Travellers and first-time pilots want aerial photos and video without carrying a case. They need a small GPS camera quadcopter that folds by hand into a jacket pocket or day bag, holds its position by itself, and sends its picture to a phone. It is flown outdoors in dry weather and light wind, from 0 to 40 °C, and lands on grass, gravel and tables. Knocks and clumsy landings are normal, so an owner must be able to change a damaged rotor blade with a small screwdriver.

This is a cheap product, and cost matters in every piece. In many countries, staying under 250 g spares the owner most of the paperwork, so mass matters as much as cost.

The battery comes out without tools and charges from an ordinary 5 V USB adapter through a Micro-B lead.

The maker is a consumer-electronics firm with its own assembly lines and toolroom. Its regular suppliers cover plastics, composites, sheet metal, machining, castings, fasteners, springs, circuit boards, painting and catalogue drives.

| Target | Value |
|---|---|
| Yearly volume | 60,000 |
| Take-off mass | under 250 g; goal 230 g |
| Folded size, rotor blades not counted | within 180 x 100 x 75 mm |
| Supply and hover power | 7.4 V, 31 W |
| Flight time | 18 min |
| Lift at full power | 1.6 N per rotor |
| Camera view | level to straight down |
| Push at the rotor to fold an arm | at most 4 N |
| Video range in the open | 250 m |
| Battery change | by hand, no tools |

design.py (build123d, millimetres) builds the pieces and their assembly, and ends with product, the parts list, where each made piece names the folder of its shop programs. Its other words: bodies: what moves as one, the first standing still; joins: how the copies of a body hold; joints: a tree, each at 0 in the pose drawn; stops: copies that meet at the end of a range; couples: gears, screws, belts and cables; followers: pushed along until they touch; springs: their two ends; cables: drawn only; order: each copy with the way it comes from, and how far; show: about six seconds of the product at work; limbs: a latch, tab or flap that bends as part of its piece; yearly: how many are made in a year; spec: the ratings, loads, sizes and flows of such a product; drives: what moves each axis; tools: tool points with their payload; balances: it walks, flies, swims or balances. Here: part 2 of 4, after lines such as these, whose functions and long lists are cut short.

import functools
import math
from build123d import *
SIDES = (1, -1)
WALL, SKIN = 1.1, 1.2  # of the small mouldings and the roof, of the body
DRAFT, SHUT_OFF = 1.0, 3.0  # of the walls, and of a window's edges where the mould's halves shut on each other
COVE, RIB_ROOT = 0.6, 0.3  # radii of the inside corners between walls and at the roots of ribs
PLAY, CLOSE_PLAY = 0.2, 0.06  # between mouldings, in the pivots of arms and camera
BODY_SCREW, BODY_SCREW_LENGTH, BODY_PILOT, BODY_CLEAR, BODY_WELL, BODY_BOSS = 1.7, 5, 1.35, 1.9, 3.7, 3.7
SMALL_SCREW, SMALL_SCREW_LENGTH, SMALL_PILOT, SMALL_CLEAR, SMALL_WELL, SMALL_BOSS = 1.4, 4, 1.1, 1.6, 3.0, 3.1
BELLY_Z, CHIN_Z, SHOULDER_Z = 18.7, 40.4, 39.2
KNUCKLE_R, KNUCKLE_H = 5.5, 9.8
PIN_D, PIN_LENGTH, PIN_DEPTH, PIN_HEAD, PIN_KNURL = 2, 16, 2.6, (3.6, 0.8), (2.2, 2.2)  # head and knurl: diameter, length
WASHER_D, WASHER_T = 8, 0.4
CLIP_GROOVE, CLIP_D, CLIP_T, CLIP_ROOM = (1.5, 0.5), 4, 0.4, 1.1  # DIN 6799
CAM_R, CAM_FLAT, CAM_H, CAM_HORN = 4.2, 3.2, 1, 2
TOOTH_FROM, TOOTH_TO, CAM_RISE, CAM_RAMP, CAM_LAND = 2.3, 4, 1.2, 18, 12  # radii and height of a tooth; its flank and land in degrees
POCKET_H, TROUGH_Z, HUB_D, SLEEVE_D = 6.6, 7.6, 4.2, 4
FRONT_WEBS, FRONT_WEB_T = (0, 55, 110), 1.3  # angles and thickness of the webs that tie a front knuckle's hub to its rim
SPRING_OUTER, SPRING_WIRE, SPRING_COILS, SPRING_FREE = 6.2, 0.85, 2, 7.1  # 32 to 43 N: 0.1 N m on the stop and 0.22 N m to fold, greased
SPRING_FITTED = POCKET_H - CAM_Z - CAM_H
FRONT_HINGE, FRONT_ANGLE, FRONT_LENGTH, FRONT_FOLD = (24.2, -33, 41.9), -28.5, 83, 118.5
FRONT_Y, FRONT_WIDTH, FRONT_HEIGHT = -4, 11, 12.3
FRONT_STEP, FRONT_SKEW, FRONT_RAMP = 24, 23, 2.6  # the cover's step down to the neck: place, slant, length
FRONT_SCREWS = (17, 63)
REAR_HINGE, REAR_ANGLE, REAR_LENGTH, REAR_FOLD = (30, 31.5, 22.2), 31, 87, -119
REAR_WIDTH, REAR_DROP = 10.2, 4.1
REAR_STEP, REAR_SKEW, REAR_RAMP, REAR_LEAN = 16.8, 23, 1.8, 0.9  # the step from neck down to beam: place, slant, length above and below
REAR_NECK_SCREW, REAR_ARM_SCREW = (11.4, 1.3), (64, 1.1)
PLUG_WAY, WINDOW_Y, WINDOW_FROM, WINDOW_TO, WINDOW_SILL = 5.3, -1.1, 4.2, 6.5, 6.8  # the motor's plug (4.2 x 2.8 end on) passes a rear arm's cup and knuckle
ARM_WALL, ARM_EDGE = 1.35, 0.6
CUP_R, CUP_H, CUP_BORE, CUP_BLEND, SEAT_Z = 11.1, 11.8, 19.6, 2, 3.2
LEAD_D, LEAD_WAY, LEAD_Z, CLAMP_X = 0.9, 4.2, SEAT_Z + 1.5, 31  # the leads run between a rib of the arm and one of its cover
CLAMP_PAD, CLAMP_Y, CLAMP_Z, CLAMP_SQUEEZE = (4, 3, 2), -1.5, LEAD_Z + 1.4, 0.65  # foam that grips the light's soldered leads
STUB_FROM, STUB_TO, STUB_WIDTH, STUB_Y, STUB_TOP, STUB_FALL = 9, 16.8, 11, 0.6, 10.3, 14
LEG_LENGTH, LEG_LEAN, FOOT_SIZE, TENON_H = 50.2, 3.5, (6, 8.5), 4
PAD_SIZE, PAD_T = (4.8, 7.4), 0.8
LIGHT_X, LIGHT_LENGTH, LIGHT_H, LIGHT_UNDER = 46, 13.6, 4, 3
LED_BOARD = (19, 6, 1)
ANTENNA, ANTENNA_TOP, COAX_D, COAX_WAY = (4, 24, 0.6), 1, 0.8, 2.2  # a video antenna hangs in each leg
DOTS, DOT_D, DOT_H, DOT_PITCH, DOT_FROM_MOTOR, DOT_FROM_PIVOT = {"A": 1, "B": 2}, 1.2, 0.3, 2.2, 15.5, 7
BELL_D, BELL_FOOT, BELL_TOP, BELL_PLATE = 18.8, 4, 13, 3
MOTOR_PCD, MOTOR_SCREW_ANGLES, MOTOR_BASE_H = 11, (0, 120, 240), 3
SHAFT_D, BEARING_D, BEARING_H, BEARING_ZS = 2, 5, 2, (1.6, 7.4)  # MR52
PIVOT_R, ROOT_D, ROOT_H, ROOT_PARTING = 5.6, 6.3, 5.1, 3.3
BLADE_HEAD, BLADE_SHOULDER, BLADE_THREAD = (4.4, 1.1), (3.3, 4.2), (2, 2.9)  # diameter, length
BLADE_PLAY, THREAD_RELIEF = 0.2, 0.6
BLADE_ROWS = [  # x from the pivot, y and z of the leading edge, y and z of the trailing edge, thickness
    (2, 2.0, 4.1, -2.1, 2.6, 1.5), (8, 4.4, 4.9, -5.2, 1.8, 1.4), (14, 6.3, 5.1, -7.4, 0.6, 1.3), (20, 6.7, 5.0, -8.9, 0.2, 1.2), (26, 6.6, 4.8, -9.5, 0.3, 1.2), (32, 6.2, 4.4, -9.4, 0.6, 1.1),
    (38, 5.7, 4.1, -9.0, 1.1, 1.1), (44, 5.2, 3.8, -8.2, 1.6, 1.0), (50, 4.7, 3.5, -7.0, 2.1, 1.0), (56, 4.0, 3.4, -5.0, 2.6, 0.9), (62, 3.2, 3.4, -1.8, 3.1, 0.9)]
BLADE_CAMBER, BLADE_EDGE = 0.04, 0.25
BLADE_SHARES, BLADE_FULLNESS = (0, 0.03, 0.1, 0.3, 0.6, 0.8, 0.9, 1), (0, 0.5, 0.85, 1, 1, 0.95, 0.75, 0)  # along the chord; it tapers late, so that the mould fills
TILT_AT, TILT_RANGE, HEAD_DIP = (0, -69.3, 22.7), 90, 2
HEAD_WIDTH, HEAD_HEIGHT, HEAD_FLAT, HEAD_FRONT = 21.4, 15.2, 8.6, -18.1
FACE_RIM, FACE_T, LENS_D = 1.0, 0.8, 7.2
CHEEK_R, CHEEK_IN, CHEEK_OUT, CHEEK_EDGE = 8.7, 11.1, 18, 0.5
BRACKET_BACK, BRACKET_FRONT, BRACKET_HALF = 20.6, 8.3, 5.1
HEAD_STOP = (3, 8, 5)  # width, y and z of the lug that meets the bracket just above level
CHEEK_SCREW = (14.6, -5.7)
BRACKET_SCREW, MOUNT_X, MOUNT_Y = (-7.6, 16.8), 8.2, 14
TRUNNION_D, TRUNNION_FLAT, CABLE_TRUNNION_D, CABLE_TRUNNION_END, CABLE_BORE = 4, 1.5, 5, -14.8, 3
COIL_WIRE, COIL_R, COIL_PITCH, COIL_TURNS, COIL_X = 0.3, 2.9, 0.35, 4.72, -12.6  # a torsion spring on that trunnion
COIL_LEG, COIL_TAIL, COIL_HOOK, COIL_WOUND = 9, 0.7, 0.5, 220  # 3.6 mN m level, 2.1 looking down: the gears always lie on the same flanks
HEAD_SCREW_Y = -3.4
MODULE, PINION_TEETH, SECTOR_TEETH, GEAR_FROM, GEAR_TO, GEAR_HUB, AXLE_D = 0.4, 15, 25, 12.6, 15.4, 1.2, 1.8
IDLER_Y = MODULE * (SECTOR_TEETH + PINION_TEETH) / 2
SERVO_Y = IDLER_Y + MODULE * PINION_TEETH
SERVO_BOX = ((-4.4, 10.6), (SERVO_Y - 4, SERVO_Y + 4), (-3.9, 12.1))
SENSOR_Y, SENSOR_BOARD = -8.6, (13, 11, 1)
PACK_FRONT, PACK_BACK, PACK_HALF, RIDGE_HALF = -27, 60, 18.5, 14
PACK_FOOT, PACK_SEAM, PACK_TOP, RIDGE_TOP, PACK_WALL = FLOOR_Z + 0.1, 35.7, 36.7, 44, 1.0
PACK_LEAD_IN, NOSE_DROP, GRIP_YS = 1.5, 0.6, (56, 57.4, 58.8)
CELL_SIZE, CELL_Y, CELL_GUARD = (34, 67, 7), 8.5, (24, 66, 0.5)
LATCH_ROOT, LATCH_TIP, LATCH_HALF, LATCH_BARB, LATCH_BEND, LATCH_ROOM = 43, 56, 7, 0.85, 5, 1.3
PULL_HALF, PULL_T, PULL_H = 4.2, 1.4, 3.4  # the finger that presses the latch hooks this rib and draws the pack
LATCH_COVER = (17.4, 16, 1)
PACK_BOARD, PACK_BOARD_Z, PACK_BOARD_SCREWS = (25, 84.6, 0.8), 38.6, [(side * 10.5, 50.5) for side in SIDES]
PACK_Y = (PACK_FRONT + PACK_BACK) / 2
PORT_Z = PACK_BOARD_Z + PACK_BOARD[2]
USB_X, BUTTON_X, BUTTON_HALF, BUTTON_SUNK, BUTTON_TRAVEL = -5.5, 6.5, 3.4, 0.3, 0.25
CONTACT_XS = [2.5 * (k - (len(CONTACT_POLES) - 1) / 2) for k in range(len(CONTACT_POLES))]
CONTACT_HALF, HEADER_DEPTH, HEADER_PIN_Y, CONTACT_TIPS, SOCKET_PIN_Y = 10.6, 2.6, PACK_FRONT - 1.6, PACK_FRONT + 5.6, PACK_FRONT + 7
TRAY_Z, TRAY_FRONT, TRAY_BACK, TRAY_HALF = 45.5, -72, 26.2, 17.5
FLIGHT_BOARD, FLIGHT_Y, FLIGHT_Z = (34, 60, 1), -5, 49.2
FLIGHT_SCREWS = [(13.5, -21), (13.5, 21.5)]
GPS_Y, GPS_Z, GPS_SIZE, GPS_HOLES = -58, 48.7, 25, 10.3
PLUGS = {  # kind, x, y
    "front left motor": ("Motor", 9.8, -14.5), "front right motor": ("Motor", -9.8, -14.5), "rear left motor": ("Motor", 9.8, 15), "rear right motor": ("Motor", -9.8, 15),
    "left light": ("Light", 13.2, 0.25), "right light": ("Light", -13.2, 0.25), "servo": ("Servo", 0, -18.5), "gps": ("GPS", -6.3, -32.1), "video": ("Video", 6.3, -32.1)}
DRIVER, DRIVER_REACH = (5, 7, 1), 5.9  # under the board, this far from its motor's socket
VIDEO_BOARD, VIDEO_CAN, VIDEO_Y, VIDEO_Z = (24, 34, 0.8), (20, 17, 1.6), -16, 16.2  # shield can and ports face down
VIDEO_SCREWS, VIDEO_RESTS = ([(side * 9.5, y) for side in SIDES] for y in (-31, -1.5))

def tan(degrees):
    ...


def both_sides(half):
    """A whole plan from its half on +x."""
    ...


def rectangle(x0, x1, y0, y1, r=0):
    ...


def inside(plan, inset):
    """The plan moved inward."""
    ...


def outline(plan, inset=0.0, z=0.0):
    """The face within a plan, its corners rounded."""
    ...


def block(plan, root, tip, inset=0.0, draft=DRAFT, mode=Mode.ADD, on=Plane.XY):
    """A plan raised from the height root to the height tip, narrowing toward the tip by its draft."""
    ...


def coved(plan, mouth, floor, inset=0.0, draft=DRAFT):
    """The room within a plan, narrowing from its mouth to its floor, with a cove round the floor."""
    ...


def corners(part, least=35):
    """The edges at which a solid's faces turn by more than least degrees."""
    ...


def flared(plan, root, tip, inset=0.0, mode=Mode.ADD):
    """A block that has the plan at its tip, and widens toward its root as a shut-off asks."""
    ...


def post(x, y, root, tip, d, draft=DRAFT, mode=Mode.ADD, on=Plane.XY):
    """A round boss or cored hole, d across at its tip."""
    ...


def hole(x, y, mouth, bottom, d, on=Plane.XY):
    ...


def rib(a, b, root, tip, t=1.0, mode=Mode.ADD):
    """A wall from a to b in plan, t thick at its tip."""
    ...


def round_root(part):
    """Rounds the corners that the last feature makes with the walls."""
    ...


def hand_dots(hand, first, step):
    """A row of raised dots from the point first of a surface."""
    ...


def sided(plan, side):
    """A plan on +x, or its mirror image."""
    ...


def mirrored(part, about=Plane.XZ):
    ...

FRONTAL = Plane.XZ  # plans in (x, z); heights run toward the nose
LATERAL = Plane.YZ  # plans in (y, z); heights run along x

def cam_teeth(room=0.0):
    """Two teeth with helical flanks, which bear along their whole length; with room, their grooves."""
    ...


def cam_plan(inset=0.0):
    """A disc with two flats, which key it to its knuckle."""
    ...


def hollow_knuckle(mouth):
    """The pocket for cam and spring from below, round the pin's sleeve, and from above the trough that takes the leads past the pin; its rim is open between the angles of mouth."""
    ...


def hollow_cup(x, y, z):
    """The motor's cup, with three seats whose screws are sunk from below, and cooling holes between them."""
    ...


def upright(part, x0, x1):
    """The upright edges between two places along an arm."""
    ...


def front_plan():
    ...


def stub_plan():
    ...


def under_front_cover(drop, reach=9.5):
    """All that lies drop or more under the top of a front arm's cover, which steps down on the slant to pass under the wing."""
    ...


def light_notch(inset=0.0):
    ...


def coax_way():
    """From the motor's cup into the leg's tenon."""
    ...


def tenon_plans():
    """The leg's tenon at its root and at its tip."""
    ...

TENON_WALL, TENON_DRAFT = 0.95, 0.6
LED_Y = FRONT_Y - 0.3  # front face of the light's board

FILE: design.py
@functools.cache
def make_front_arm_left():
    front, back = FRONT_Y - FRONT_WIDTH / 2, FRONT_Y + FRONT_WIDTH / 2
    with BuildPart() as stub:
        block([(FRONT_LENGTH, stub_plan()[0][1]), *stub_plan()[1:3], (FRONT_LENGTH, stub_plan()[3][1])], 0, STUB_TOP + 1)
        split(bisect_by=Plane((FRONT_LENGTH + STUB_FROM, 0, STUB_TOP), z_dir=(tan(STUB_FALL), 0, 1)), keep=Keep.BOTTOM)
        fillet([e for e in stub.edges() if e.bounding_box().min.Z > 5 and e.center().X > FRONT_LENGTH + 6], ARM_EDGE)
    with BuildPart() as cup:
        post(FRONT_LENGTH, FRONT_Y, 0, CUP_H, 2 * (CUP_R - CUP_H * tan(DRAFT)))
        chamfer(cup.edges().sort_by(Axis.Z)[-1], 0.25)
    with BuildPart() as arm:
        block(front_plan(), 0, FRONT_HEIGHT)
        add(under_front_cover(WALL), mode=Mode.INTERSECT)
        post(0, 0, 0, KNUCKLE_H, 2 * (KNUCKLE_R - KNUCKLE_H * tan(0.6)), 0.6)
        add(cup.part)
        fillet(upright(arm, FRONT_LENGTH - CUP_R, FRONT_LENGTH - 5), CUP_BLEND)
        add(stub.part)
        hollow_cup(FRONT_LENGTH, FRONT_Y, 0)
        # Channel for the leads
        end = FRONT_LENGTH - CUP_R - 0.2
        channel = [(5.3, front + ARM_WALL + 0.3, 1), (end, front + ARM_WALL, 1), (end, back - ARM_WALL, 1), (5.3, back - ARM_WALL, 1)]
        add(coved(channel, FRONT_HEIGHT, WALL, (WALL - FRONT_HEIGHT) * tan(DRAFT)), mode=Mode.SUBTRACT)
        block(rectangle(end - 1, end + 3, FRONT_Y - LEAD_WAY / 2, FRONT_Y + LEAD_WAY / 2), SEAT_Z, CUP_H + 1, draft=-DRAFT, mode=Mode.SUBTRACT)
        block([(0, -4.4), (6.5, -7.2), (6.5, -0.8), (2.5, -1.4)], TROUGH_Z, KNUCKLE_H + 1, draft=0, mode=Mode.SUBTRACT)
        hollow_knuckle((130, 255))
        for angle in FRONT_WEBS:
            rib(*[Vector(r, 0).rotate(Axis.Z, angle) for r in (HUB_D / 2 - 0.3, KNUCKLE_R - 0.7)], TROUGH_Z - 0.3, KNUCKLE_H, FRONT_WEB_T)
        post(3.3, -5.3, 0, TROUGH_Z - WALL, 1.7, mode=Mode.SUBTRACT)  # cores out the root
        # The cover's screws: one from above at the neck, one from below
        post(FRONT_SCREWS[0], FRONT_Y, 0.5, KNUCKLE_H - 2.5, SMALL_BOSS)
        hole(FRONT_SCREWS[0], FRONT_Y, KNUCKLE_H, KNUCKLE_H - 6.5, SMALL_PILOT)
        post(FRONT_SCREWS[1], FRONT_Y, 0.5, 2.6, SMALL_WELL + 2)
        post(FRONT_SCREWS[1], FRONT_Y, 0, 1.6, SMALL_WELL, mode=Mode.SUBTRACT)
        hole(FRONT_SCREWS[1], FRONT_Y, 0, 3, SMALL_CLEAR)
        rib((CLAMP_X, -3), (CLAMP_X, back - 0.6), 0.5, LEAD_Z - LEAD_D / 2, 1.2)
        # Window of the light, and the slots of its board
        for end in SIDES:
            x = LIGHT_X + end * (LED_BOARD[0] / 2 - 0.4)
            block(rectangle(x - 1.5, x + 1.5, front + 1, LED_Y + LED_BOARD[2] + 1.1), 0.5, WALL + 3, draft=0.6)
        block(rectangle(LIGHT_X - LED_BOARD[0] / 2 - 0.1, LIGHT_X + LED_BOARD[0] / 2 + 0.1, LED_Y - 0.05, LED_Y + LED_BOARD[2] + 0.05), WALL, WALL + 4, draft=0, mode=Mode.SUBTRACT)
        block(light_notch(), 0, LIGHT_H, draft=SHUT_OFF, mode=Mode.SUBTRACT)
        # Cored tenon of the leg
        root, tip = tenon_plans()
        loft([outline(root), outline(tip, 0, -TENON_H)], ruled=True)
        block(tip, -TENON_H, STUB_TOP - 3, TENON_WALL, TENON_DRAFT, Mode.SUBTRACT)
        block(coax_way(), -TENON_H, WALL + COAX_WAY, draft=0.6, mode=Mode.SUBTRACT)
    return arm.part


@functools.cache
def front_cover(hand):
    front, back = FRONT_Y - FRONT_WIDTH / 2, FRONT_Y + FRONT_WIDTH / 2
    with BuildPart() as cover:
        block([(-1.5, -4), (5, front, 3), (FRONT_LENGTH - 4, front), (FRONT_LENGTH - 4, back), (-1.5, back)], 0, FRONT_HEIGHT + 1)
        add(under_front_cover(0), mode=Mode.INTERSECT)
        chamfer([e for e in cover.edges() if e.bounding_box().min.Z > FRONT_HEIGHT - 0.01 and e.length > 20], 0.3)
        add(under_front_cover(WALL), mode=Mode.SUBTRACT)
        block(rectangle(-9, 8.2, -12, 7), 0, 14, draft=0, mode=Mode.SUBTRACT)
        hole(FRONT_LENGTH, FRONT_Y, 0, 14, 2 * CUP_R - 0.2)
        top = FRONT_HEIGHT - 0.5
        post(FRONT_SCREWS[0], FRONT_Y, KNUCKLE_H - 0.5, KNUCKLE_H - 2.5, SMALL_WELL + 2)
        post(FRONT_SCREWS[0], FRONT_Y, KNUCKLE_H, KNUCKLE_H - 1.5, SMALL_WELL, mode=Mode.SUBTRACT)
        hole(FRONT_SCREWS[0], FRONT_Y, 0, KNUCKLE_H, SMALL_CLEAR)
        post(FRONT_SCREWS[1], FRONT_Y, top, 2.6, SMALL_BOSS)
        post(FRONT_SCREWS[1], FRONT_Y, 2.5, FRONT_HEIGHT - WALL, SMALL_PILOT - 0.12, 0.6, Mode.SUBTRACT)
        for y in (front + ARM_WALL + 0.55, back - ARM_WALL - 0.55):  # lips that locate it between the walls
            rib((FRONT_STEP + 5, y), (FRONT_LENGTH - CUP_R - 5, y), top, FRONT_HEIGHT - WALL - 1, 1.2)
        rib((CLAMP_X, -2.8), (CLAMP_X, -0.2), top, CLAMP_Z + CLAMP_PAD[2] - CLAMP_SQUEEZE, 1.2)
        for end in SIDES:  # fingers that keep the light's board in its slots
            x = LIGHT_X + end * 6
            rib((x, LED_Y - 1), (x, LED_Y + 2), top, WALL + LED_BOARD[1] + 0.1, 1.2)
        hand_dots(hand, Vector(FRONT_LENGTH - DOT_FROM_MOTOR, FRONT_Y, FRONT_HEIGHT), Vector(-DOT_PITCH, 0))
    return cover.part


def make_front_cover_left():
    return front_cover("A")


@functools.cache
def make_light_window():
    """Its origin is the middle of the arm's lower front edge."""
    half = LIGHT_LENGTH / 2 - CLOSE_PLAY
    with BuildPart() as window:
        block([(0, 0, 0.4), (LIGHT_UNDER, 0), (LIGHT_UNDER, WALL), (1.15, WALL), (1.15, LIGHT_H), (LIGHT_H * tan(DRAFT), LIGHT_H)], -LIGHT_LENGTH, LIGHT_LENGTH, draft=0, on=LATERAL)
        block(rectangle(-half, half, -1, LIGHT_UNDER - CLOSE_PLAY), 0, LIGHT_H, draft=SHUT_OFF, mode=Mode.INTERSECT)  # its edges lean with the arm's notch
    return window.part


def leg_place():
    """A left leg's axis leans outward and back from the middle of its stub."""
    return Location((FRONT_LENGTH + (STUB_FROM + STUB_TO) / 2, FRONT_Y + STUB_Y, 0), (LEG_LEAN, 0, 0))


@functools.cache
def make_leg_left():
    sole = rectangle(-FOOT_SIZE[0] / 2 - 0.3, FOOT_SIZE[0] / 2 - 0.3, -FOOT_SIZE[1] / 2, FOOT_SIZE[1] / 2, 1)
    with BuildPart() as leg:
        loft([outline(sole, 0, -LEG_LENGTH), leg_place().inverse() * outline(stub_plan())], ruled=True)
        chamfer(leg.faces().sort_by(Axis.Z)[0].edges(), 0.4)
        loft([outline(sole, WALL, 1.5 - LEG_LENGTH), leg_place().inverse() * outline(stub_plan(), WALL)], ruled=True, mode=Mode.SUBTRACT)
    return leg.part


@functools.cache
def make_foot_pad():
    with BuildPart() as pad:
        block(rectangle(-PAD_SIZE[0] / 2, PAD_SIZE[0] / 2, -PAD_SIZE[1] / 2, PAD_SIZE[1] / 2, 1), 0, -PAD_T, draft=0)
    return pad.part


def make_lead_clamp():
    """Drawn free; the cover's rib squeezes it by a third."""
    return board(CLAMP_PAD, r=0.5)


REAR_TOP = CUP_H - REAR_DROP


def rear_channel(inset=0.0):
    half = REAR_WIDTH / 2 - ARM_WALL + 0.2
    return inside(rectangle(WINDOW_TO + 0.1, REAR_LENGTH - CUP_R - 0.2, -half, half, 1), inset)


def across_rear_arm(side_view, reach=8):
    """A side view carried across a rear arm on the slant of its step."""
    slant = Vector(-tan(REAR_SKEW), 1) * reach
    return Solid.extrude((FRONTAL * outline(side_view)).translate(-slant), 2 * slant)


def rear_underside(lift=0.0, shift=0.0, reach=8):
    x, low = REAR_STEP + shift + lift * 0.8, lift - REAR_DROP
    return [(-2 * reach, lift), (x - REAR_LEAN, lift), (x, low), (REAR_LENGTH + 2 * reach, low)]


@functools.cache
def rear_profile(inset):
    """A rear arm from the side: its neck stands higher than its beam."""
    under, x = rear_underside(-9 * bool(inset)), REAR_STEP - inset / 2.4
    return across_rear_arm([*under, (under[-1][0], REAR_TOP - inset), (x, REAR_TOP - inset), (x - REAR_RAMP, KNUCKLE_H - inset), (under[0][0], KNUCKLE_H - inset)])


@functools.cache
def rear_beam(hand):
    with BuildPart() as channel:
        block(rear_channel(), -REAR_DROP - 1, KNUCKLE_H)
        add(rear_profile(WALL), mode=Mode.INTERSECT)
        fillet(channel.faces().filter_by(Axis.Z).sort_by(Axis.Z)[1].edges().filter_by(lambda e: e.center().X > REAR_STEP + 2), COVE)
        post(*REAR_NECK_SCREW, KNUCKLE_H, KNUCKLE_H - 2.5, SMALL_WELL + 2, mode=Mode.SUBTRACT)
        post(*REAR_ARM_SCREW, KNUCKLE_H, -REAR_DROP + 2.5, SMALL_BOSS, mode=Mode.SUBTRACT)
        rib((CLAMP_X, -REAR_WIDTH / 2), (CLAMP_X, REAR_WIDTH / 2), KNUCKLE_H, LEAD_Z - REAR_DROP + 1.4 * LEAD_D, 1.2, Mode.SUBTRACT)
    with BuildPart() as arm:
        block(rectangle(0, REAR_LENGTH, -REAR_WIDTH / 2, REAR_WIDTH / 2), -REAR_DROP, KNUCKLE_H + 1)
        add(rear_profile(0), mode=Mode.INTERSECT)
        post(REAR_LENGTH, 0, -REAR_DROP, REAR_TOP, 2 * (CUP_R - CUP_H * tan(DRAFT)))
        fillet(upright(arm, REAR_LENGTH - CUP_R, REAR_LENGTH - 5), CUP_BLEND)
        fillet([e for e in arm.edges() if e.bounding_box().min.Z > REAR_TOP - 0.01 and abs(e.center().Y) + max(e.center().X - REAR_LENGTH + CUP_R + 3, 0) > 3 and e.bounding_box().size.X > 0.5], ARM_EDGE)
        post(0, 0, 0, KNUCKLE_H, 2 * (KNUCKLE_R - KNUCKLE_H * tan(0.6)), 0.6)
        hollow_cup(REAR_LENGTH, 0, -REAR_DROP)
        add(channel.part, mode=Mode.SUBTRACT)
        for way, top, draft in rear_ways():
            block(way, -REAR_DROP - 1, top, draft=draft, mode=Mode.SUBTRACT)
        hollow_knuckle((150, 270))
        # Webs that carry the stop's load to the pin
        web = WINDOW_Y + PLUG_WAY / 2 + 0.5
        for a, b in (((0, HUB_D / 2 - 0.3), (0, KNUCKLE_R - 0.7)), ((0, web), (KNUCKLE_R, web))):
            rib(a, b, TROUGH_Z - 0.3, KNUCKLE_H, 1.3)
        for a, b in (((WINDOW_TO - 0.5, web + 0.1), (9.4, web + 0.1)), ((8.8, web), (8.8, REAR_WIDTH / 2 - 0.6))):
            rib(a, b, KNUCKLE_H - 0.5, WALL + 0.1, 1)
        add(plug_window(), mode=Mode.SUBTRACT)
        post(*REAR_NECK_SCREW, KNUCKLE_H, KNUCKLE_H - 1.5, SMALL_WELL, mode=Mode.SUBTRACT)
        hole(*REAR_NECK_SCREW, 0, KNUCKLE_H, SMALL_CLEAR)
        post(*REAR_ARM_SCREW, 2.4 - REAR_DROP, REAR_TOP - WALL, SMALL_PILOT - 0.12, 0.6, Mode.SUBTRACT)
        hand_dots(hand, Vector(REAR_LENGTH - DOT_FROM_MOTOR, 0, REAR_TOP), Vector(-DOT_PITCH, 0))
    return arm.part


def make_rear_arm_left():
    return rear_beam("B")


def rear_ways():
    """Where plug and leads pass from the cup into the channel, and from there up to the knuckle's window: plan, top and draft."""
    end, half = REAR_LENGTH - CUP_R, PLUG_WAY / 2 + 0.12
    ys = (WINDOW_Y - half, WINDOW_Y + half)
    return [(rectangle(end - 1.5, end + 3.2, -half - 0.3, half + 0.3), SEAT_Z + 3.2 - REAR_DROP, SHUT_OFF),
            (rectangle(WINDOW_FROM - 0.12, 8, *ys), WINDOW_SILL, 0.6), (rectangle(WINDOW_TO - 0.5, 8, *ys), KNUCKLE_H - WALL, 0.6)]

def plug_window():
    """Opens the channel into the trough, 3 high on the slant over its bevelled sill; it lies away from the stop."""
    bevel = TROUGH_Z - WINDOW_SILL
    with BuildPart() as window:
        block(rectangle(HUB_D / 2 + 0.2, WINDOW_TO, WINDOW_Y - PLUG_WAY / 2, WINDOW_Y + PLUG_WAY / 2, 0.6), WINDOW_SILL, KNUCKLE_H + 1, draft=-0.6)
        block([(0, TROUGH_Z), (WINDOW_FROM - bevel, TROUGH_Z), (WINDOW_FROM, WINDOW_SILL), (9, WINDOW_SILL), (9, 12), (0, 12)], -5, 5, draft=0, mode=Mode.INTERSECT, on=FRONTAL)
    return window.part


@functools.cache
def make_rear_cover_left():
    t, low = WALL, -REAR_DROP
    with BuildPart() as cover:
        add(across_rear_arm([*rear_underside(0, 0.1), *reversed(rear_underside(t, 0.2))]))
        block(rear_channel(0.12), low, t + 1, mode=Mode.INTERSECT)
        rib((CLAMP_X, -3.5), (CLAMP_X, 3.5), low + 0.5, LEAD_Z + low - LEAD_D / 2, 1.2)
        post(*REAR_NECK_SCREW, 0.5, KNUCKLE_H - 2.5, SMALL_BOSS)
        hole(*REAR_NECK_SCREW, KNUCKLE_H, KNUCKLE_H - 6.5, SMALL_PILOT)
        post(*REAR_ARM_SCREW, low + 0.5, low + 2.5, SMALL_WELL + 2)
        post(*REAR_ARM_SCREW, low, low + 1.5, SMALL_WELL, mode=Mode.SUBTRACT)
        hole(*REAR_ARM_SCREW, low, 0, SMALL_CLEAR)
    return cover.part


def make_front_arm_right():
    return mirrored(make_front_arm_left())


def make_front_cover_right():
    return mirrored(front_cover("B"))


def make_rear_arm_right():
    return mirrored(rear_beam("A"))


def make_rear_cover_right():
    return mirrored(make_rear_cover_left())


def make_leg_right():
    return mirrored(make_leg_left())


@functools.cache
def make_hinge_cam():
    """Its horns lengthen the key, and enter the knuckle while the spring is still free."""
    with BuildPart() as cam:
        extrude(cam_plan(), CAM_H + CAM_HORN, dir=(0, 0, 1))
        hole(0, 0, CAM_H, CAM_H + CAM_HORN, SPRING_OUTER + PLAY)
        block(rectangle(-CAM_R, CAM_R, -1.9, 1.9), CAM_H, CAM_H + CAM_HORN, draft=0, mode=Mode.SUBTRACT)
        add(cam_teeth())
        hole(0, 0, -CAM_RISE, CAM_H, SLEEVE_D + PLAY)
    return cam.part


def make_hinge_spring():
    with BuildPart() as spring:
        post(0, 0, 0, SPRING_FITTED, SPRING_OUTER, 0)
        hole(0, 0, 0, SPRING_FITTED, SPRING_OUTER - 2 * SPRING_WIRE)
    return spring.part


def make_hinge_pin():
    """Its origin is the face of its head that bears on the shell."""
    groove = PIN_DEPTH + KNUCKLE_H + WASHER_T
    with BuildPart() as pin:
        post(0, 0, -PIN_HEAD[1], 0, PIN_HEAD[0], 0)
        post(0, 0, 0, PIN_LENGTH, PIN_D, 0)
        chamfer([pin.edges().sort_by(Axis.Z)[k] for k in (0, -1)], 0.2)
        post(0, 0, 0, PIN_KNURL[1] - 0.3, PIN_KNURL[0], 0)
        post(0, 0, PIN_KNURL[1] - 0.3, PIN_KNURL[1], PIN_D, 18)
        hole(0, 0, groove, groove + CLIP_GROOVE[1], PIN_D + 1)
        post(0, 0, groove, groove + CLIP_GROOVE[1], CLIP_GROOVE[0], 0)
    return pin.part


def make_hinge_washer():
    """Thrust face of the knuckle; it also keeps the leads in their trough."""
    with BuildPart() as washer:
        post(0, 0, 0, WASHER_T, WASHER_D, 0)
        hole(0, 0, 0, WASHER_T, PIN_D + 0.1)
    return washer.part


def make_hinge_clip():
    """DIN 6799, open toward +x"""
    with BuildPart() as clip:
        post(0, 0, 0, CLIP_T, CLIP_D, 0)
        hole(0, 0, 0, CLIP_T, CLIP_GROOVE[0])
        block(rectangle(0, CLIP_D, -0.64, 0.64), 0, CLIP_T, draft=0, mode=Mode.SUBTRACT)
    return clip.part


# ---------------------------------------------------------------- motors and blades

def make_motor_base():
    with BuildPart() as base:
        post(0, 0, 0, MOTOR_BASE_H, 15.6, 0)
        post(0, 0, 0, BEARING_ZS[1] + BEARING_H, 6.2, 0)
        with PolarLocations(7.6, 3, 60):
            Cylinder(2.9, 2 * MOTOR_BASE_H, mode=Mode.SUBTRACT)
        with PolarLocations(MOTOR_PCD / 2, 3):
            Cylinder(0.8, 2 * MOTOR_BASE_H, mode=Mode.SUBTRACT)
        hole(0, 0, 0, BELL_TOP, BEARING_D - 1)
        hole(0, 0, 0, BEARING_ZS[0] + BEARING_H, BEARING_D)
        hole(0, 0, BEARING_ZS[1], BELL_TOP, BEARING_D)
    return base.part


def make_motor_stator():
    """Nine wound teeth on a stack of 15 x 4."""
    with BuildPart() as stator:
        with BuildSketch(Plane.XY.offset(5)):
            Circle(7.5)
            Circle(6.8, mode=Mode.SUBTRACT)
            with PolarLocations(7.2, 9, 20):
                Rectangle(1.6, 1.1, mode=Mode.SUBTRACT)
            Circle(4)
            Circle(3.1, mode=Mode.SUBTRACT)
        extrude(amount=4)
        for tooth in range(9):
            block(rectangle(-1.25, 1.25, 4.4, 9.6, 1.1), 3.7, 6.9, draft=0, on=LATERAL.rotated((0, 0, 40 * tooth)))
    return stator.part


def make_motor_bell():
    """Four-spoked bell with its twelve magnets, shaft and retaining clip."""
    under = BELL_TOP - BELL_PLATE
    with BuildPart() as bell:
        post(0, 0, BELL_FOOT, BELL_TOP, BELL_D, 0)
        chamfer(bell.edges().sort_by(Axis.Z)[-1], 0.35)
        hole(0, 0, BELL_FOOT, under, BELL_D - 1.2)
        with BuildSketch(Plane.XY.offset(under)) as windows:
            Circle(BELL_D / 2 - 1.5)
            Rectangle(BELL_D, 4.2, mode=Mode.SUBTRACT)
            Rectangle(3, BELL_D, mode=Mode.SUBTRACT)
            fillet(windows.vertices(), 1)
        extrude(amount=BELL_PLATE, mode=Mode.SUBTRACT)
        with Locations((0, 0, 7)), PolarLocations(8.3, 12):
            Box(1.2, 3.4, 5)
        for side in SIDES:
            hole(side * PIVOT_R, 0, under, BELL_TOP, BLADE_THREAD[0])
            hole(side * PIVOT_R, 0, BELL_TOP - THREAD_RELIEF, BELL_TOP, BLADE_THREAD[0] + 0.1)
            hole(0, side * 6, under, BELL_TOP, 1.4)
        post(0, 0, 0.4, BELL_TOP + 0.2, SHAFT_D, 0)
        post(0, 0, BEARING_ZS[1] + BEARING_H, under, 2.8, 0)
        post(0, 0, BEARING_ZS[0] - 0.4, BEARING_ZS[0], 3, 0)
    return bell.part


def make_motor_bearing():
    with BuildPart() as bearing:
        post(0, 0, 0, BEARING_H, BEARING_D, 0)
        hole(0, 0, 0, BEARING_H, SHAFT_D + 0.04)
    return bearing.part


def camber_line(row, share, lift=0.0):
    """A point of a blade's section, share of the chord behind the leading edge and lift above its middle."""
    x, y0, z0, y1, z1, _ = row
    return Vector(x, y0 + (y1 - y0) * share, z0 + (z1 - z0) * share + 4 * BLADE_CAMBER * (y0 - y1) * share * (1 - share) + lift)


@functools.cache
def blade(hand):
    """A cambered aerofoil with a round nose and a fine trailing edge, turning counter-clockwise."""
    sections = []
    for row in BLADE_ROWS:
        upper, lower = ([camber_line(row, s, side * (BLADE_EDGE + (row[5] - BLADE_EDGE) * f) / 2) for s, f in zip(BLADE_SHARES, BLADE_FULLNESS)] for side in SIDES)
        sections.append(Face(Wire([Edge.make_spline(upper, parameters=BLADE_SHARES), Edge.make_line(upper[-1], lower[-1]), Edge.make_spline(lower, parameters=BLADE_SHARES), Edge.make_line(lower[0], upper[0])])))
    first, second = (camber_line(row, 0.3, row[5] / 2) for row in BLADE_ROWS[1:3])
    along = (second - first) / (second.X - first.X)
    with BuildPart() as body:
        loft(sections)
        for end in (0, ROOT_H):
            post(0, 0, ROOT_PARTING, end, ROOT_D - 2 * abs(end - ROOT_PARTING) * tan(DRAFT))
        hole(0, 0, 0, ROOT_H, BLADE_SHOULDER[0] + BLADE_PLAY)
        hole(0, 0, ROOT_H, BLADE_SHOULDER[1] - BLADE_PLAY, BLADE_HEAD[0] + 0.2)
        hand_dots(hand, first + along * (DOT_FROM_PIVOT - first.X), along * DOT_PITCH)
    return body.part


def make_blade_b():
    return blade("B")


def make_blade_a():
    return mirrored(blade("A"))


def cross_recess(span, width):
    a, b = span / 2, width / 2
    return [p for s in SIDES for p in ((s * a, -s * b), (s * a, s * b), (s * b, s * b), (s * b, s * a), (-s * b, s * a), (-s * b, s * b))]


BLADE_RECESS = (2.2, 0.6, 1.0)  # span, width, depth


def make_blade_screw():
    """Shoulder screw of class 10.9; its origin is the shoulder that bottoms on the bell."""
    top = BLADE_SHOULDER[1] + BLADE_HEAD[1]
    with BuildPart() as screw:
        post(0, 0, BLADE_SHOULDER[1], top, BLADE_HEAD[0], 0)
        post(0, 0, 0, BLADE_SHOULDER[1], BLADE_SHOULDER[0], 0)
        post(0, 0, -BLADE_THREAD[1], 0, BLADE_THREAD[0], 0)
        chamfer([screw.edges().sort_by(Axis.Z)[k] for k in (0, -1)], 0.2)
        block(cross_recess(*BLADE_RECESS[:2]), top, top - BLADE_RECESS[2], draft=0, mode=Mode.SUBTRACT)
    return screw.part


# ---------------------------------------------------------------- camera

def head_section(inset, y):
    """Flat above and below, bulging at the sides."""
    x, z, bulge = HEAD_FLAT - inset * 0.6, HEAD_HEIGHT / 2 - inset, HEAD_WIDTH / 2 - inset
    with BuildSketch(FRONTAL.offset(-y)) as section:
        with BuildLine():
            for side in SIDES:
                ThreePointArc((side * x, -side * z), (side * bulge, 0), (side * x, side * z))
                Line((side * x, side * z), (-side * x, side * z))
        make_face()
        fillet(section.vertices(), max(2.2 - inset, 0.8))
    return section.sketch.face()


@functools.cache
def head_body(inset):
    r = HEAD_HEIGHT / 2 - inset
    with BuildPart() as body:
        extrude(head_section(inset, HEAD_FRONT + (FACE_T + inset) * bool(inset)), 30, dir=(0, 1, 0))
        if not inset:
            fillet(body.faces().sort_by(Axis.Y)[0].edges(), 0.5)
        block([(-30, -r - 0.02), (r + 0.1, -r - 0.02, r), (r + 0.1, r + 0.02, r), (-30, r + 0.02)], -15, 15, draft=0, mode=Mode.INTERSECT, on=LATERAL)
    return body.part


def spring_notch():
    """In the end of the lower trunnion, for the tail of the tilt spring."""
    return rectangle(CABLE_TRUNNION_END - 1, CABLE_TRUNNION_END + 1, 0, CABLE_TRUNNION_D)


def camera_shell(side):
    """The upper (1) or lower (-1) half of the head, with half of each trunnion."""
    outer = side * (HEAD_HEIGHT / 2 - 0.5)
    width, height, t = SENSOR_BOARD
    with BuildPart() as room:
        add(head_body(1.0))
        block(rectangle(-15, 15, HEAD_FRONT + FACE_T + 1.15, 15), 0, side * 9, mode=Mode.INTERSECT)
        post(0, HEAD_SCREW_Y, outer, 0, SMALL_BOSS if side > 0 else SMALL_WELL + 1.9, mode=Mode.SUBTRACT)
        for end in SIDES:  # slotted blocks that hold the sensor board
            block(sided(rectangle(width / 2 - 1.2, 12, SENSOR_Y - 1.1, SENSOR_Y + t + 1.1), end), outer, side * 3, mode=Mode.SUBTRACT)
    with BuildPart() as recess:
        extrude(head_section(FACE_RIM, HEAD_FRONT), 2 * FACE_T, dir=(0, 1, 0))
        block(rectangle(-15, 15, -30, HEAD_FRONT + FACE_T + 0.09), 0, side * 9, draft=0.6, mode=Mode.INTERSECT)
    with BuildPart() as shell:
        add(head_body(0))
        block(rectangle(-15, 15, HEAD_FRONT, 15), 0, side * 9, draft=0.6, mode=Mode.INTERSECT)
        post(0, 0, 5, GEAR_TO + 0.2, TRUNNION_D, 0, on=LATERAL)
        post(0, 0, -5, CABLE_TRUNNION_END, CABLE_TRUNNION_D, 0, on=LATERAL)
        if side > 0:
            rib((0, 4), (0, HEAD_STOP[1]), 0, HEAD_STOP[2], HEAD_STOP[0])
        add(room.part, mode=Mode.SUBTRACT)
        hole(0, 0, -8, -CHEEK_OUT, CABLE_BORE, LATERAL)
        block(rectangle(GEAR_FROM - 0.1, CHEEK_OUT, -3, 3), side * TRUNNION_FLAT, side * 3, draft=0, mode=Mode.SUBTRACT)
        add(recess.part, mode=Mode.SUBTRACT)
        hole(0, 0, -HEAD_FRONT, -HEAD_FRONT - 3, LENS_D + 0.1, FRONTAL)
        block(rectangle(-width / 2 - 0.1, width / 2 + 0.1, SENSOR_Y - 0.05, SENSOR_Y + t + 0.05), 0, side * (height / 2 + 0.05), draft=0, mode=Mode.SUBTRACT)
        split(bisect_by=Plane.XY, keep=Keep.TOP if side > 0 else Keep.BOTTOM)
        if side > 0:
            post(0, HEAD_SCREW_Y, 0, 4, SMALL_PILOT - 0.05, 0.6, Mode.SUBTRACT)
        else:
            post(0, HEAD_SCREW_Y, -HEAD_HEIGHT / 2, -1, SMALL_WELL, mode=Mode.SUBTRACT)
            hole(0, HEAD_SCREW_Y, -2, 0, SMALL_CLEAR)
            block(spring_notch(), 0, -0.5, draft=0, mode=Mode.SUBTRACT)
    return shell.part


@functools.cache
def make_camera_upper():
    return camera_shell(1)


@functools.cache
def make_camera_lower():
    return camera_shell(-1)


def face_plan():
    return FRONTAL.to_local_coords(head_section(FACE_RIM + 0.1, 0))


def make_camera_face():
    with BuildPart() as face:
        extrude(face_plan(), FACE_T, dir=(0, 0, 1))
        hole(0, 0, 0, FACE_T, LENS_D + 0.2)
    return face.part


def make_camera_module():
    """Sensor board, lens holder and M7 lens barrel."""
    width, height, t = SENSOR_BOARD
    with BuildPart() as module:
        block(rectangle(-width / 2, width / 2, -height / 2, height / 2), -SENSOR_Y - t, -SENSOR_Y, draft=0)
        block(rectangle(-4.2, 4.2, -4.2, 4.2, 0.6), -SENSOR_Y, -SENSOR_Y + 4, draft=0)
        post(0, 0, -SENSOR_Y, -HEAD_FRONT - 0.1, LENS_D, 0)
        post(0, 0, -HEAD_FRONT, -HEAD_FRONT - 0.9, 3.6, 55, Mode.SUBTRACT)
    return module.part


def make_camera_lens():
    with BuildPart() as lens:
        post(0, 0, -HEAD_FRONT - 0.9, -HEAD_FRONT - 0.3, 3.5, 0)
        fillet(lens.edges().sort_by(Axis.Z)[-1], 0.55)
    return lens.part


@functools.cache
def bracket_body(side, inset):
    """Two round cheeks on arms, and the box between the arms; the upper half's box rises to the nose."""
    top = CHIN_Z - TILT_AT[2] if side > 0 else BRACKET_HALF
    with BuildPart() as body:
        for end in SIDES:
            add(cheek(side, end, inset))
        block(rectangle(-CHEEK_IN - 2.5, CHEEK_IN + 2.5, BRACKET_FRONT, BRACKET_BACK), 0, side * (top - inset), inset)
        if inset:  # coves all round, but for the seam and the arms' openings into the box
            opening = lambda p: CHEEK_IN < abs(p.X) < CHEEK_OUT - 2 * WALL and BRACKET_HALF < p.Y < BRACKET_BACK - 2 * WALL and p.Z < top - 2 * WALL
            fillet([e for e in corners(body.part, 45) if abs(e.center().Z) > 0.1 and not opening(e.center())], COVE)
    return body.part


def cheek(side, end, inset):
    with BuildPart() as part:
        post(0, 0, end * (CHEEK_IN - 1), end * (CHEEK_OUT + 1), 2 * (CHEEK_R - inset), 0, on=LATERAL)
        low, high, back = inset - BRACKET_HALF, BRACKET_HALF - inset, BRACKET_BACK - inset
        block([(0, low), (SERVO_Y + 2 - inset * 0.4, low, 2), (back + 0.3, -1 + inset * 0.4), (back + 0.3, high), (0, high)], end * (CHEEK_IN - 1), end * (CHEEK_OUT + 1), draft=0, on=LATERAL)
        block(sided(rectangle(CHEEK_IN, CHEEK_OUT, -12, BRACKET_BACK), end), 0, side * 12, inset, mode=Mode.INTERSECT)
        if not inset:
            fillet([e for e in part.edges() if e.geom_type != GeomType.LINE and abs(e.center().X) > CHEEK_OUT - 1 and e.center().Y < CHEEK_R and e.length > CHEEK_R], CHEEK_EDGE)
    return part.part


def bracket(side):
    outer, top = side * (CHEEK_R + 1), CHIN_Z - TILT_AT[2]
    (x0, x1), (y0, y1), (z0, z1) = SERVO_BOX
    with BuildPart() as room:
        add(bracket_body(side, WALL))
        for end in SIDES:
            post(end * CHEEK_SCREW[0], CHEEK_SCREW[1], outer, 0, SMALL_WELL + 1.5 if side > 0 else SMALL_BOSS, 0.6, Mode.SUBTRACT)
            if side > 0:
                post(end * MOUNT_X, MOUNT_Y, top, z1 + 0.1, BODY_BOSS, mode=Mode.SUBTRACT)
        root, boss = (top, SMALL_BOSS) if side > 0 else (-BRACKET_HALF, SMALL_WELL + 2)
        post(*BRACKET_SCREW, root, 0, boss, 0.6, Mode.SUBTRACT)
        rib(BRACKET_SCREW, (BRACKET_SCREW[0], BRACKET_BACK), root, 0, boss - 0.5, Mode.SUBTRACT)
        # Saddles of the idler's axle, and the ribs that hold the servo
        block(rectangle(GEAR_TO + PLAY, CHEEK_OUT, IDLER_Y - 1.9, IDLER_Y + 1.9), 0, outer, draft=-0.6, mode=Mode.SUBTRACT)
        block(rectangle(CHEEK_IN + 0.3, GEAR_FROM - PLAY, IDLER_Y - 1.9, IDLER_Y + 1.9), 0, root, draft=-0.6, mode=Mode.SUBTRACT)
        if side < 0:
            rib((x0 - 0.65, y0 - 1), (x0 - 0.65, y0 + 3), outer, -1, mode=Mode.SUBTRACT)
            rib((x1 + 0.65, y0 - 1), (x1 + 0.65, y1 + 2), outer, -2.2, mode=Mode.SUBTRACT)
            rib((-CHEEK_OUT, COIL_LEG - 1), (-CHEEK_IN, COIL_LEG - 1), outer, -COIL_R - COIL_WIRE / 2, mode=Mode.SUBTRACT)  # the spring's leg rests here
            for x in (x0 + 3, x1 - 3):
                rib((x, y1 + 0.03), (x, BRACKET_BACK), outer, 0, mode=Mode.SUBTRACT)
                rib((x, BRACKET_FRONT), (x, y0 - 0.03), outer, 0, mode=Mode.SUBTRACT)
                rib((x, y0 - 1), (x, y1 + 1), outer, z0, mode=Mode.SUBTRACT)
    with BuildPart() as half:
        add(bracket_body(side, 0))
        add(room.part, mode=Mode.SUBTRACT)
        hole(0, 0, CHEEK_IN - 1, GEAR_FROM, TRUNNION_D + CLOSE_PLAY, LATERAL)
        hole(0, 0, -CHEEK_IN + 1, -GEAR_FROM, CABLE_TRUNNION_D + CLOSE_PLAY, LATERAL)
        hole(IDLER_Y, 0, CHEEK_IN, CHEEK_OUT - WALL, AXLE_D + CLOSE_PLAY, LATERAL)
        for end in SIDES:
            x, y = end * CHEEK_SCREW[0], CHEEK_SCREW[1]
            if side > 0:
                post(x, y, outer, 1, SMALL_WELL, 0.6, Mode.SUBTRACT)
                hole(x, y, 0, 2, SMALL_CLEAR)
                hole(end * MOUNT_X, MOUNT_Y, top, top - 4.5, BODY_PILOT)
            else:
                hole(x, y, 0, -4, SMALL_PILOT)
        if side > 0:
            hole(*BRACKET_SCREW, 0, 4.5, SMALL_PILOT)
            block(rectangle(-4.5, 4.5, MOUNT_Y - 3, MOUNT_Y + 3, 1.5), top, top - WALL - 0.1, draft=0, mode=Mode.SUBTRACT)
        else:
            post(*BRACKET_SCREW, -BRACKET_HALF, -1, SMALL_WELL, mode=Mode.SUBTRACT)
            hole(*BRACKET_SCREW, 0, -2, SMALL_CLEAR)
    return half.part


@functools.cache
def make_bracket_upper():
    return bracket(1)


@functools.cache
def make_bracket_lower():
    return bracket(-1)


def gear_plan(teeth, phase, kept=None):
    """Involute teeth, 20 degrees, with backlash; a tooth's middle lies at phase. kept: the teeth of a sector."""
    pitch = MODULE * teeth / 2
    base, tip, root = pitch * math.cos(math.radians(20)), pitch + MODULE, pitch - 1.25 * MODULE
    involute = lambda r: math.tan(math.acos(min(base / r, 1))) - math.acos(min(base / r, 1))
    half = lambda r: (math.pi * MODULE / 2 - 0.025) / (2 * pitch) + involute(pitch) - involute(r)
    at = lambda r, a: Vector(r * math.cos(a), r * math.sin(a))
    edges, angles = [], [math.radians(phase) + 2 * math.pi * k / teeth for k in kept or range(teeth)]
    for a in angles:
        rise, fall = ([at(r, a + side * half(r)) for r in (root, base, (base + tip) / 2, tip)] for side in (-1, 1))
        edges += [Edge.make_line(*rise[:2]), Edge.make_three_point_arc(*rise[1:]), Edge.make_line(rise[3], fall[3]), Edge.make_three_point_arc(*fall[:0:-1]), Edge.make_line(fall[1], fall[0]),
                  Edge.make_line(fall[0], at(root, a + 2 * math.pi / teeth - half(root)))]
    if kept:
        first, last = angles[0] - half(root), angles[-1] + 2 * math.pi / teeth - half(root)
        edges += [Edge.make_line(at(root, last), at(3.1, last)), Edge.make_three_point_arc(at(3.1, last), at(3.1, (first + last) / 2 + math.pi), at(3.1, first)), Edge.make_line(at(3.1, first), at(root, first))]
    return Face(Wire(edges))


GEAR_WIDTH = GEAR_TO - GEAR_FROM
SERVO_SHAFT, SERVO_FLAT = 2.8, 1.0


def keyed_hub(outside, shaft, flat):
    """A hub that fits a shaft's two flats without play; the cheek's wall keeps it there. The gears are in time when both hubs' flats lie level."""
    post(0, 0, GEAR_WIDTH, GEAR_WIDTH + GEAR_HUB, outside)
    with BuildSketch() as plan:
        Circle(shaft / 2 + 0.03)
        Rectangle(2 * shaft, 2 * flat, mode=Mode.INTERSECT)
    extrude(plan.sketch, GEAR_WIDTH + GEAR_HUB, mode=Mode.SUBTRACT)


def make_tilt_sector():
    """Keyed on the flats of the head's trunnion"""
    with BuildPart() as gear:
        extrude(gear_plan(SECTOR_TEETH, 0, range(-8, 2)), GEAR_WIDTH, dir=(0, 0, 1))
        keyed_hub(6, TRUNNION_D, TRUNNION_FLAT)
    return gear.part


def make_tilt_idler():
    with BuildPart() as gear:
        extrude(gear_plan(PINION_TEETH, 0), GEAR_WIDTH, dir=(0, 0, 1))
        post(0, 0, -GEAR_HUB, GEAR_WIDTH + GEAR_HUB, AXLE_D, 0)
    return gear.part


def make_tilt_pinion():
    with BuildPart() as gear:
        extrude(gear_plan(PINION_TEETH, 0), GEAR_WIDTH, dir=(0, 0, 1))
        keyed_hub(4.8, SERVO_SHAFT, SERVO_FLAT)
    return gear.part


COIL_END_X = COIL_X - COIL_TURNS * COIL_PITCH
COIL_LEG_TIP = Vector(COIL_X, COIL_LEG, -COIL_R)
COIL_TAIL_TIP = Vector(COIL_END_X, COIL_R - COIL_HOOK - COIL_TAIL, -COIL_WIRE / 2).rotate(Axis.X, HEAD_DIP)


def make_tilt_spring():
    """The leg rests on the bracket, and the tail bears up under the upper trunnion."""
    with BuildPart() as spring:
        post(0, 0, COIL_X + COIL_WIRE / 2, COIL_END_X - COIL_WIRE / 2, 2 * COIL_R + COIL_WIRE, 0, on=LATERAL)
        hole(0, 0, COIL_X + 1, COIL_END_X - 1, 2 * COIL_R - COIL_WIRE, LATERAL)
        for tip, way, length in ((COIL_LEG_TIP, Vector(0, -1, 0), COIL_LEG - 0.3), (COIL_TAIL_TIP, Vector(0, 1, 0).rotate(Axis.X, HEAD_DIP), COIL_HOOK + COIL_TAIL)):
            add(Solid.make_cylinder(COIL_WIRE / 2 - 0.01, length, Plane(tip, z_dir=way)))
    return spring.part


def make_servo_case():
    (x0, x1), (y0, y1), (z0, z1) = SERVO_BOX
    with BuildPart() as case:
        block(rectangle(y0, y1, z0, z1, 0.6), x0, x1, draft=0, on=LATERAL)
        hole(SERVO_Y, 0, x1, x1 - 3, SERVO_SHAFT + 0.06, LATERAL)
    return case.part


def make_servo_output():
    with BuildPart() as shaft:
        post(0, 0, SERVO_BOX[0][1] - 2.9 - GEAR_FROM, GEAR_WIDTH, SERVO_SHAFT, 0)
        for side in SIDES:
            block(rectangle(-2, 2, *sorted((side * SERVO_FLAT, side * 2))), 0, GEAR_WIDTH, draft=0, mode=Mode.SUBTRACT)
    return shaft.part


# ---------------------------------------------------------------- battery

def pack_plan(half):
    return rectangle(-half, half, PACK_FRONT, PACK_BACK, 1.6)


def pack_ports():
    """Notches in the lid's ends: y of the end, x of the middle, width at the top, top."""
    return [(PACK_FRONT, 0, 2 * CONTACT_HALF + 0.3, PORT_Z + 3.3), (PACK_BACK, USB_X, 8, PORT_Z + 3.0), (PACK_BACK, BUTTON_X, 2 * BUTTON_HALF + 0.4, PORT_Z + 2.9)]


@functools.cache
def tub_body(inset):
    """The tub as one solid, or the room inside it; its nose is bevelled to find the bay."""
    with BuildPart() as body:
        block(pack_plan(PACK_HALF), PACK_SEAM, PACK_FOOT + inset, inset, 0.6)
        fillet(body.edges().group_by(Axis.Z)[0], COVE if inset else 0.8)
        bevel = Vector(0, 1, 1).normalized()
        split(bisect_by=Plane(Vector(0, PACK_FRONT + PACK_LEAD_IN, PACK_FOOT) + bevel * (0.9 * inset), z_dir=bevel))
    return body.part


def lid_corner(side):
    """The lid's bevelled front corners reach down into the tub's rim."""
    return sided([(RIDGE_HALF, PACK_FRONT), (PACK_HALF, PACK_FRONT, 1.6), (PACK_HALF, PACK_FRONT + 2 * PACK_LEAD_IN), (RIDGE_HALF, PACK_FRONT + 2 * PACK_LEAD_IN)], side)


def latch_well():
    return rectangle(-LATCH_HALF - 1.15, LATCH_HALF + 1.15, LATCH_ROOT + 0.3, LATCH_TIP + 1.15)


@functools.cache
def make_battery_tub():
    floor, cells_end = PACK_FOOT + PACK_WALL, CELL_Y + CELL_SIZE[1] / 2
    with BuildPart() as tub:
        add(tub_body(0))
        add(tub_body(PACK_WALL), mode=Mode.SUBTRACT)
        for x, y in PACK_BOARD_SCREWS:  # one rib holds the cells by their corners, clear of the tabs; one steadies the board's post
            for at in (cells_end + 0.9, y):
                rib((x, at), (math.copysign(PACK_HALF - 0.7, x), at), floor - 0.3, PACK_SEAM - 2)
                round_root(tub)
        for y, x, width, top in pack_ports():  # tongues that close the lid's notches under the ports, and locate the lid
            ends, half = sorted((y, y + math.copysign(PACK_WALL, PACK_Y - y))), width / 2 + (top - PORT_Z) * tan(SHUT_OFF) - 0.1
            block(rectangle(x - half, x + half, *ends), PACK_SEAM, PORT_Z - 0.05, draft=0.6)
        for side in SIDES:
            block(lid_corner(side), PACK_SEAM, PACK_SEAM - NOSE_DROP, -0.05, 0, Mode.SUBTRACT)
        # A rim round the latch, closed by its cover, shuts the cells off from the slot
        block(rectangle(-LATCH_HALF - 2.2, LATCH_HALF + 2.2, cells_end + 0.3, PACK_BACK - 0.7), floor - 0.3, floor + LATCH_ROOM, draft=0)
        block(latch_well(), floor, floor + LATCH_ROOM, draft=0, mode=Mode.SUBTRACT)
        for x, y in PACK_BOARD_SCREWS:
            rib((x / 2, PACK_FRONT + 0.8), (x / 2, PACK_FRONT + 1.75), floor + 0.2, PACK_BOARD_Z)  # ledge under the board's front edge
            post(x, y, floor - 0.3, PACK_BOARD_Z, SMALL_BOSS, 0.6)
            post(x, y, PACK_BOARD_Z, PACK_BOARD_Z - 4, SMALL_PILOT - 0.05, 0.6, Mode.SUBTRACT)
        block(latch_slot(), PACK_FOOT, floor, draft=0, mode=Mode.SUBTRACT)
        block([(LATCH_TIP - 5, PACK_FOOT + 0.2), (LATCH_TIP - 2.6, PACK_FOOT - LATCH_BARB), (LATCH_TIP, PACK_FOOT - LATCH_BARB), (LATCH_TIP, PACK_FOOT + 0.2)], -LATCH_HALF, LATCH_HALF, draft=0, on=LATERAL)
        block(rectangle(-PULL_HALF, PULL_HALF, LATCH_TIP - PULL_T, LATCH_TIP - 0.05, 0.5), PACK_FOOT, PACK_FOOT - PULL_H)
    return tub.part


def make_latch_cover():
    """It also stops the latch before a finger can overbend it."""
    return board(LATCH_COVER, r=0.5)


def latch_slot():
    x, y = LATCH_HALF, LATCH_TIP
    return [(x, LATCH_ROOT + 0.5), (x + 1.1, LATCH_ROOT + 0.5), (x + 1.1, y + 1.1), (-x - 1.1, y + 1.1), (-x - 1.1, LATCH_ROOT + 0.5), (-x, LATCH_ROOT + 0.5), (-x, y), (x, y)]


def port_notches():
    return [(rectangle(x - width / 2, x + width / 2, y - 1.7, y + 1.7), top) for y, x, width, top in pack_ports()]


@functools.cache
def make_battery_lid():
    with BuildPart() as lid:
        block(pack_plan(PACK_HALF), PACK_SEAM, PACK_TOP, -1, 0)
        block(pack_plan(RIDGE_HALF), PACK_TOP, RIDGE_TOP)
        fillet(lid.faces().filter_by(Plane.XY).sort_by(Axis.Z)[1].inner_wires()[0].edges(), COVE)
        block(pack_plan(PACK_HALF), PACK_SEAM, RIDGE_TOP, draft=0, mode=Mode.INTERSECT)
        fillet(lid.edges().group_by(Axis.Z)[-1], 0.8)
        add(coved(pack_plan(RIDGE_HALF), PACK_SEAM, RIDGE_TOP - PACK_WALL, PACK_WALL), mode=Mode.SUBTRACT)
        for side in SIDES:
            x = side * (PACK_HALF - PACK_WALL - 0.53)
            rib((x, PACK_FRONT + 3), (x, PACK_BACK - 3), PACK_SEAM + 0.3, PACK_SEAM - 0.8)  # laps the tub's wall, and is bonded to it
            block(lid_corner(side), PACK_SEAM, PACK_SEAM - NOSE_DROP, draft=0)
            bevel = [(PACK_FRONT - 0.1, PACK_TOP - 0.55), (PACK_FRONT + 2 * PACK_LEAD_IN, PACK_TOP + 0.01), (PACK_FRONT + 2 * PACK_LEAD_IN, PACK_TOP + 1), (PACK_FRONT - 0.1, PACK_TOP + 1)]
            block(bevel, side * (RIDGE_HALF + 0.05), side * (PACK_HALF + 1), draft=0, mode=Mode.SUBTRACT, on=LATERAL)
        for y in GRIP_YS:  # for the thumb, opposite the latch
            rib((2 - RIDGE_HALF, y), (RIDGE_HALF - 2, y), RIDGE_TOP - 0.3, RIDGE_TOP + 0.5, 0.6)
        for notch, top in port_notches():
            flared(notch, PACK_SEAM, top, mode=Mode.SUBTRACT)
    return lid.part

def make_cell():
    with BuildPart() as cell:
        Box(*CELL_SIZE, align=(Align.CENTER, Align.CENTER, Align.MIN))
        fillet(cell.edges().filter_by(Axis.Y), 2)
    return cell.part


def make_cell_guard():
    """Insulating sheet between the cells and the board's pins."""
    return board(CELL_GUARD, r=2)


def board(size, holes=(), d=0.0, r=1.5):
    with BuildPart() as plate:
        with BuildSketch():
            RectangleRounded(size[0], size[1], r)
            if holes:
                with Locations(*holes):
                    Circle(d / 2, mode=Mode.SUBTRACT)
        extrude(amount=size[2])
    return plate.part


PACK_BOARD_HOLES = [(x, y - PACK_Y) for x, y in PACK_BOARD_SCREWS]


def make_battery_board():
    return board(PACK_BOARD, PACK_BOARD_HOLES, SMALL_CLEAR)


def make_battery_socket():
    """Three contacts share each pole's 16 A."""
    with BuildPart() as socket:
        block(rectangle(-CONTACT_HALF, CONTACT_HALF, PACK_FRONT + 0.1, SOCKET_PIN_Y + 1.5), PORT_Z, PORT_Z + 3.2, draft=0)
        for x in CONTACT_XS:
            block(rectangle(x - 0.35, x + 0.35, PACK_FRONT, PACK_FRONT + 6), PORT_Z + 0.3, PORT_Z + 2.9, draft=0, mode=Mode.SUBTRACT)
    return socket.part


def make_battery_header():
    """Hangs under the flight board, its blades toward the battery."""
    with BuildPart() as header:
        block(rectangle(-CONTACT_HALF, CONTACT_HALF, HEADER_PIN_Y - HEADER_DEPTH / 2, HEADER_PIN_Y + HEADER_DEPTH / 2), PORT_Z, FLIGHT_Z, draft=0)
        for x in CONTACT_XS:
            block([(x - 0.3, HEADER_PIN_Y), (x + 0.3, HEADER_PIN_Y), (x + 0.3, CONTACT_TIPS - 1), (x, CONTACT_TIPS), (x - 0.3, CONTACT_TIPS - 1)], PORT_Z + 0.7, PORT_Z + 2.5, draft=0)
    return header.part


def make_usb_socket():
    """USB Micro-B receptacle"""
    shell = both_sides([(2.7, PORT_Z), (3.75, PORT_Z + 1), (3.75, PORT_Z + 2.45)])
    with BuildPart() as socket:
        with Locations((USB_X, 0)):
            add(Solid.extrude(FRONTAL * outline(shell, 0, 0.3 - PACK_BACK), (0, -5.5, 0)))
            add(Solid.extrude(FRONTAL * outline(shell, 0.3, 0.3 - PACK_BACK), (0, -3.6, 0)), mode=Mode.SUBTRACT)
        block(rectangle(USB_X - 2.5, USB_X + 2.5, PACK_BACK - 4, PACK_BACK - 1), PORT_Z + 1.3, PORT_Z + 1.9, draft=0)
    return socket.part


BUTTON_FLANGE = PACK_BACK - PACK_WALL - 0.4  # y of the face that the case holds back
SWITCH_FACE = BUTTON_FLANGE - 1 - BUTTON_TRAVEL - 0.3


def make_power_button():
    with BuildPart() as button:
        block(rectangle(BUTTON_X - BUTTON_HALF - 1.1, BUTTON_X + BUTTON_HALF + 1.1, PORT_Z + 0.1, PORT_Z + 3.3, 0.5), -BUTTON_FLANGE, 1 - BUTTON_FLANGE, draft=0, on=FRONTAL)
        block(rectangle(BUTTON_X - BUTTON_HALF, BUTTON_X + BUTTON_HALF, PORT_Z + 0.15, PORT_Z + 2.7, 0.6), -BUTTON_FLANGE, BUTTON_SUNK - PACK_BACK, draft=0, on=FRONTAL)
        chamfer(button.faces().sort_by(Axis.Y)[-1].edges(), 0.25)
    return button.part


def make_switch_body():
    with BuildPart() as body:
        block(rectangle(BUTTON_X - 2.25, BUTTON_X + 2.25, SWITCH_FACE - 2.6, SWITCH_FACE), PORT_Z, PORT_Z + 3.3, draft=0)
        hole(BUTTON_X, PORT_Z + 1.65, -SWITCH_FACE, 1 + BUTTON_TRAVEL - SWITCH_FACE, 2.06, FRONTAL)
    return body.part


def make_switch_plunger():
    with BuildPart() as plunger:
        post(BUTTON_X, PORT_Z + 1.65, 1 - SWITCH_FACE, 1 - BUTTON_FLANGE, 2, 0, on=FRONTAL)
    return plunger.part


# ---------------------------------------------------------------- boards and modules

FLIGHT_HOLES = [(side * x, y - FLIGHT_Y) for x, y in FLIGHT_SCREWS for side in SIDES]
VIDEO_HOLES = [(x, y - VIDEO_Y) for x, y in VIDEO_SCREWS]
GPS_SCREWS = [(sx * GPS_HOLES, sy * GPS_HOLES) for sx in SIDES for sy in SIDES]


def make_flight_board():
    return board(FLIGHT_BOARD, FLIGHT_HOLES, BODY_CLEAR)


DRIVERS = {name: (x, y + (DRIVER_REACH if "front" in name else -DRIVER_REACH)) for name, (kind, x, y) in PLUGS.items() if kind == "Motor"}
SINK_Z, SINK_HOLES = TRAY_Z + WALL, [(side * FLIGHT_SCREWS[0][0], FLIGHT_SCREWS[0][1]) for side in SIDES]


def make_motor_driver():
    """VQFN-40"""
    return board(DRIVER, r=0.1)
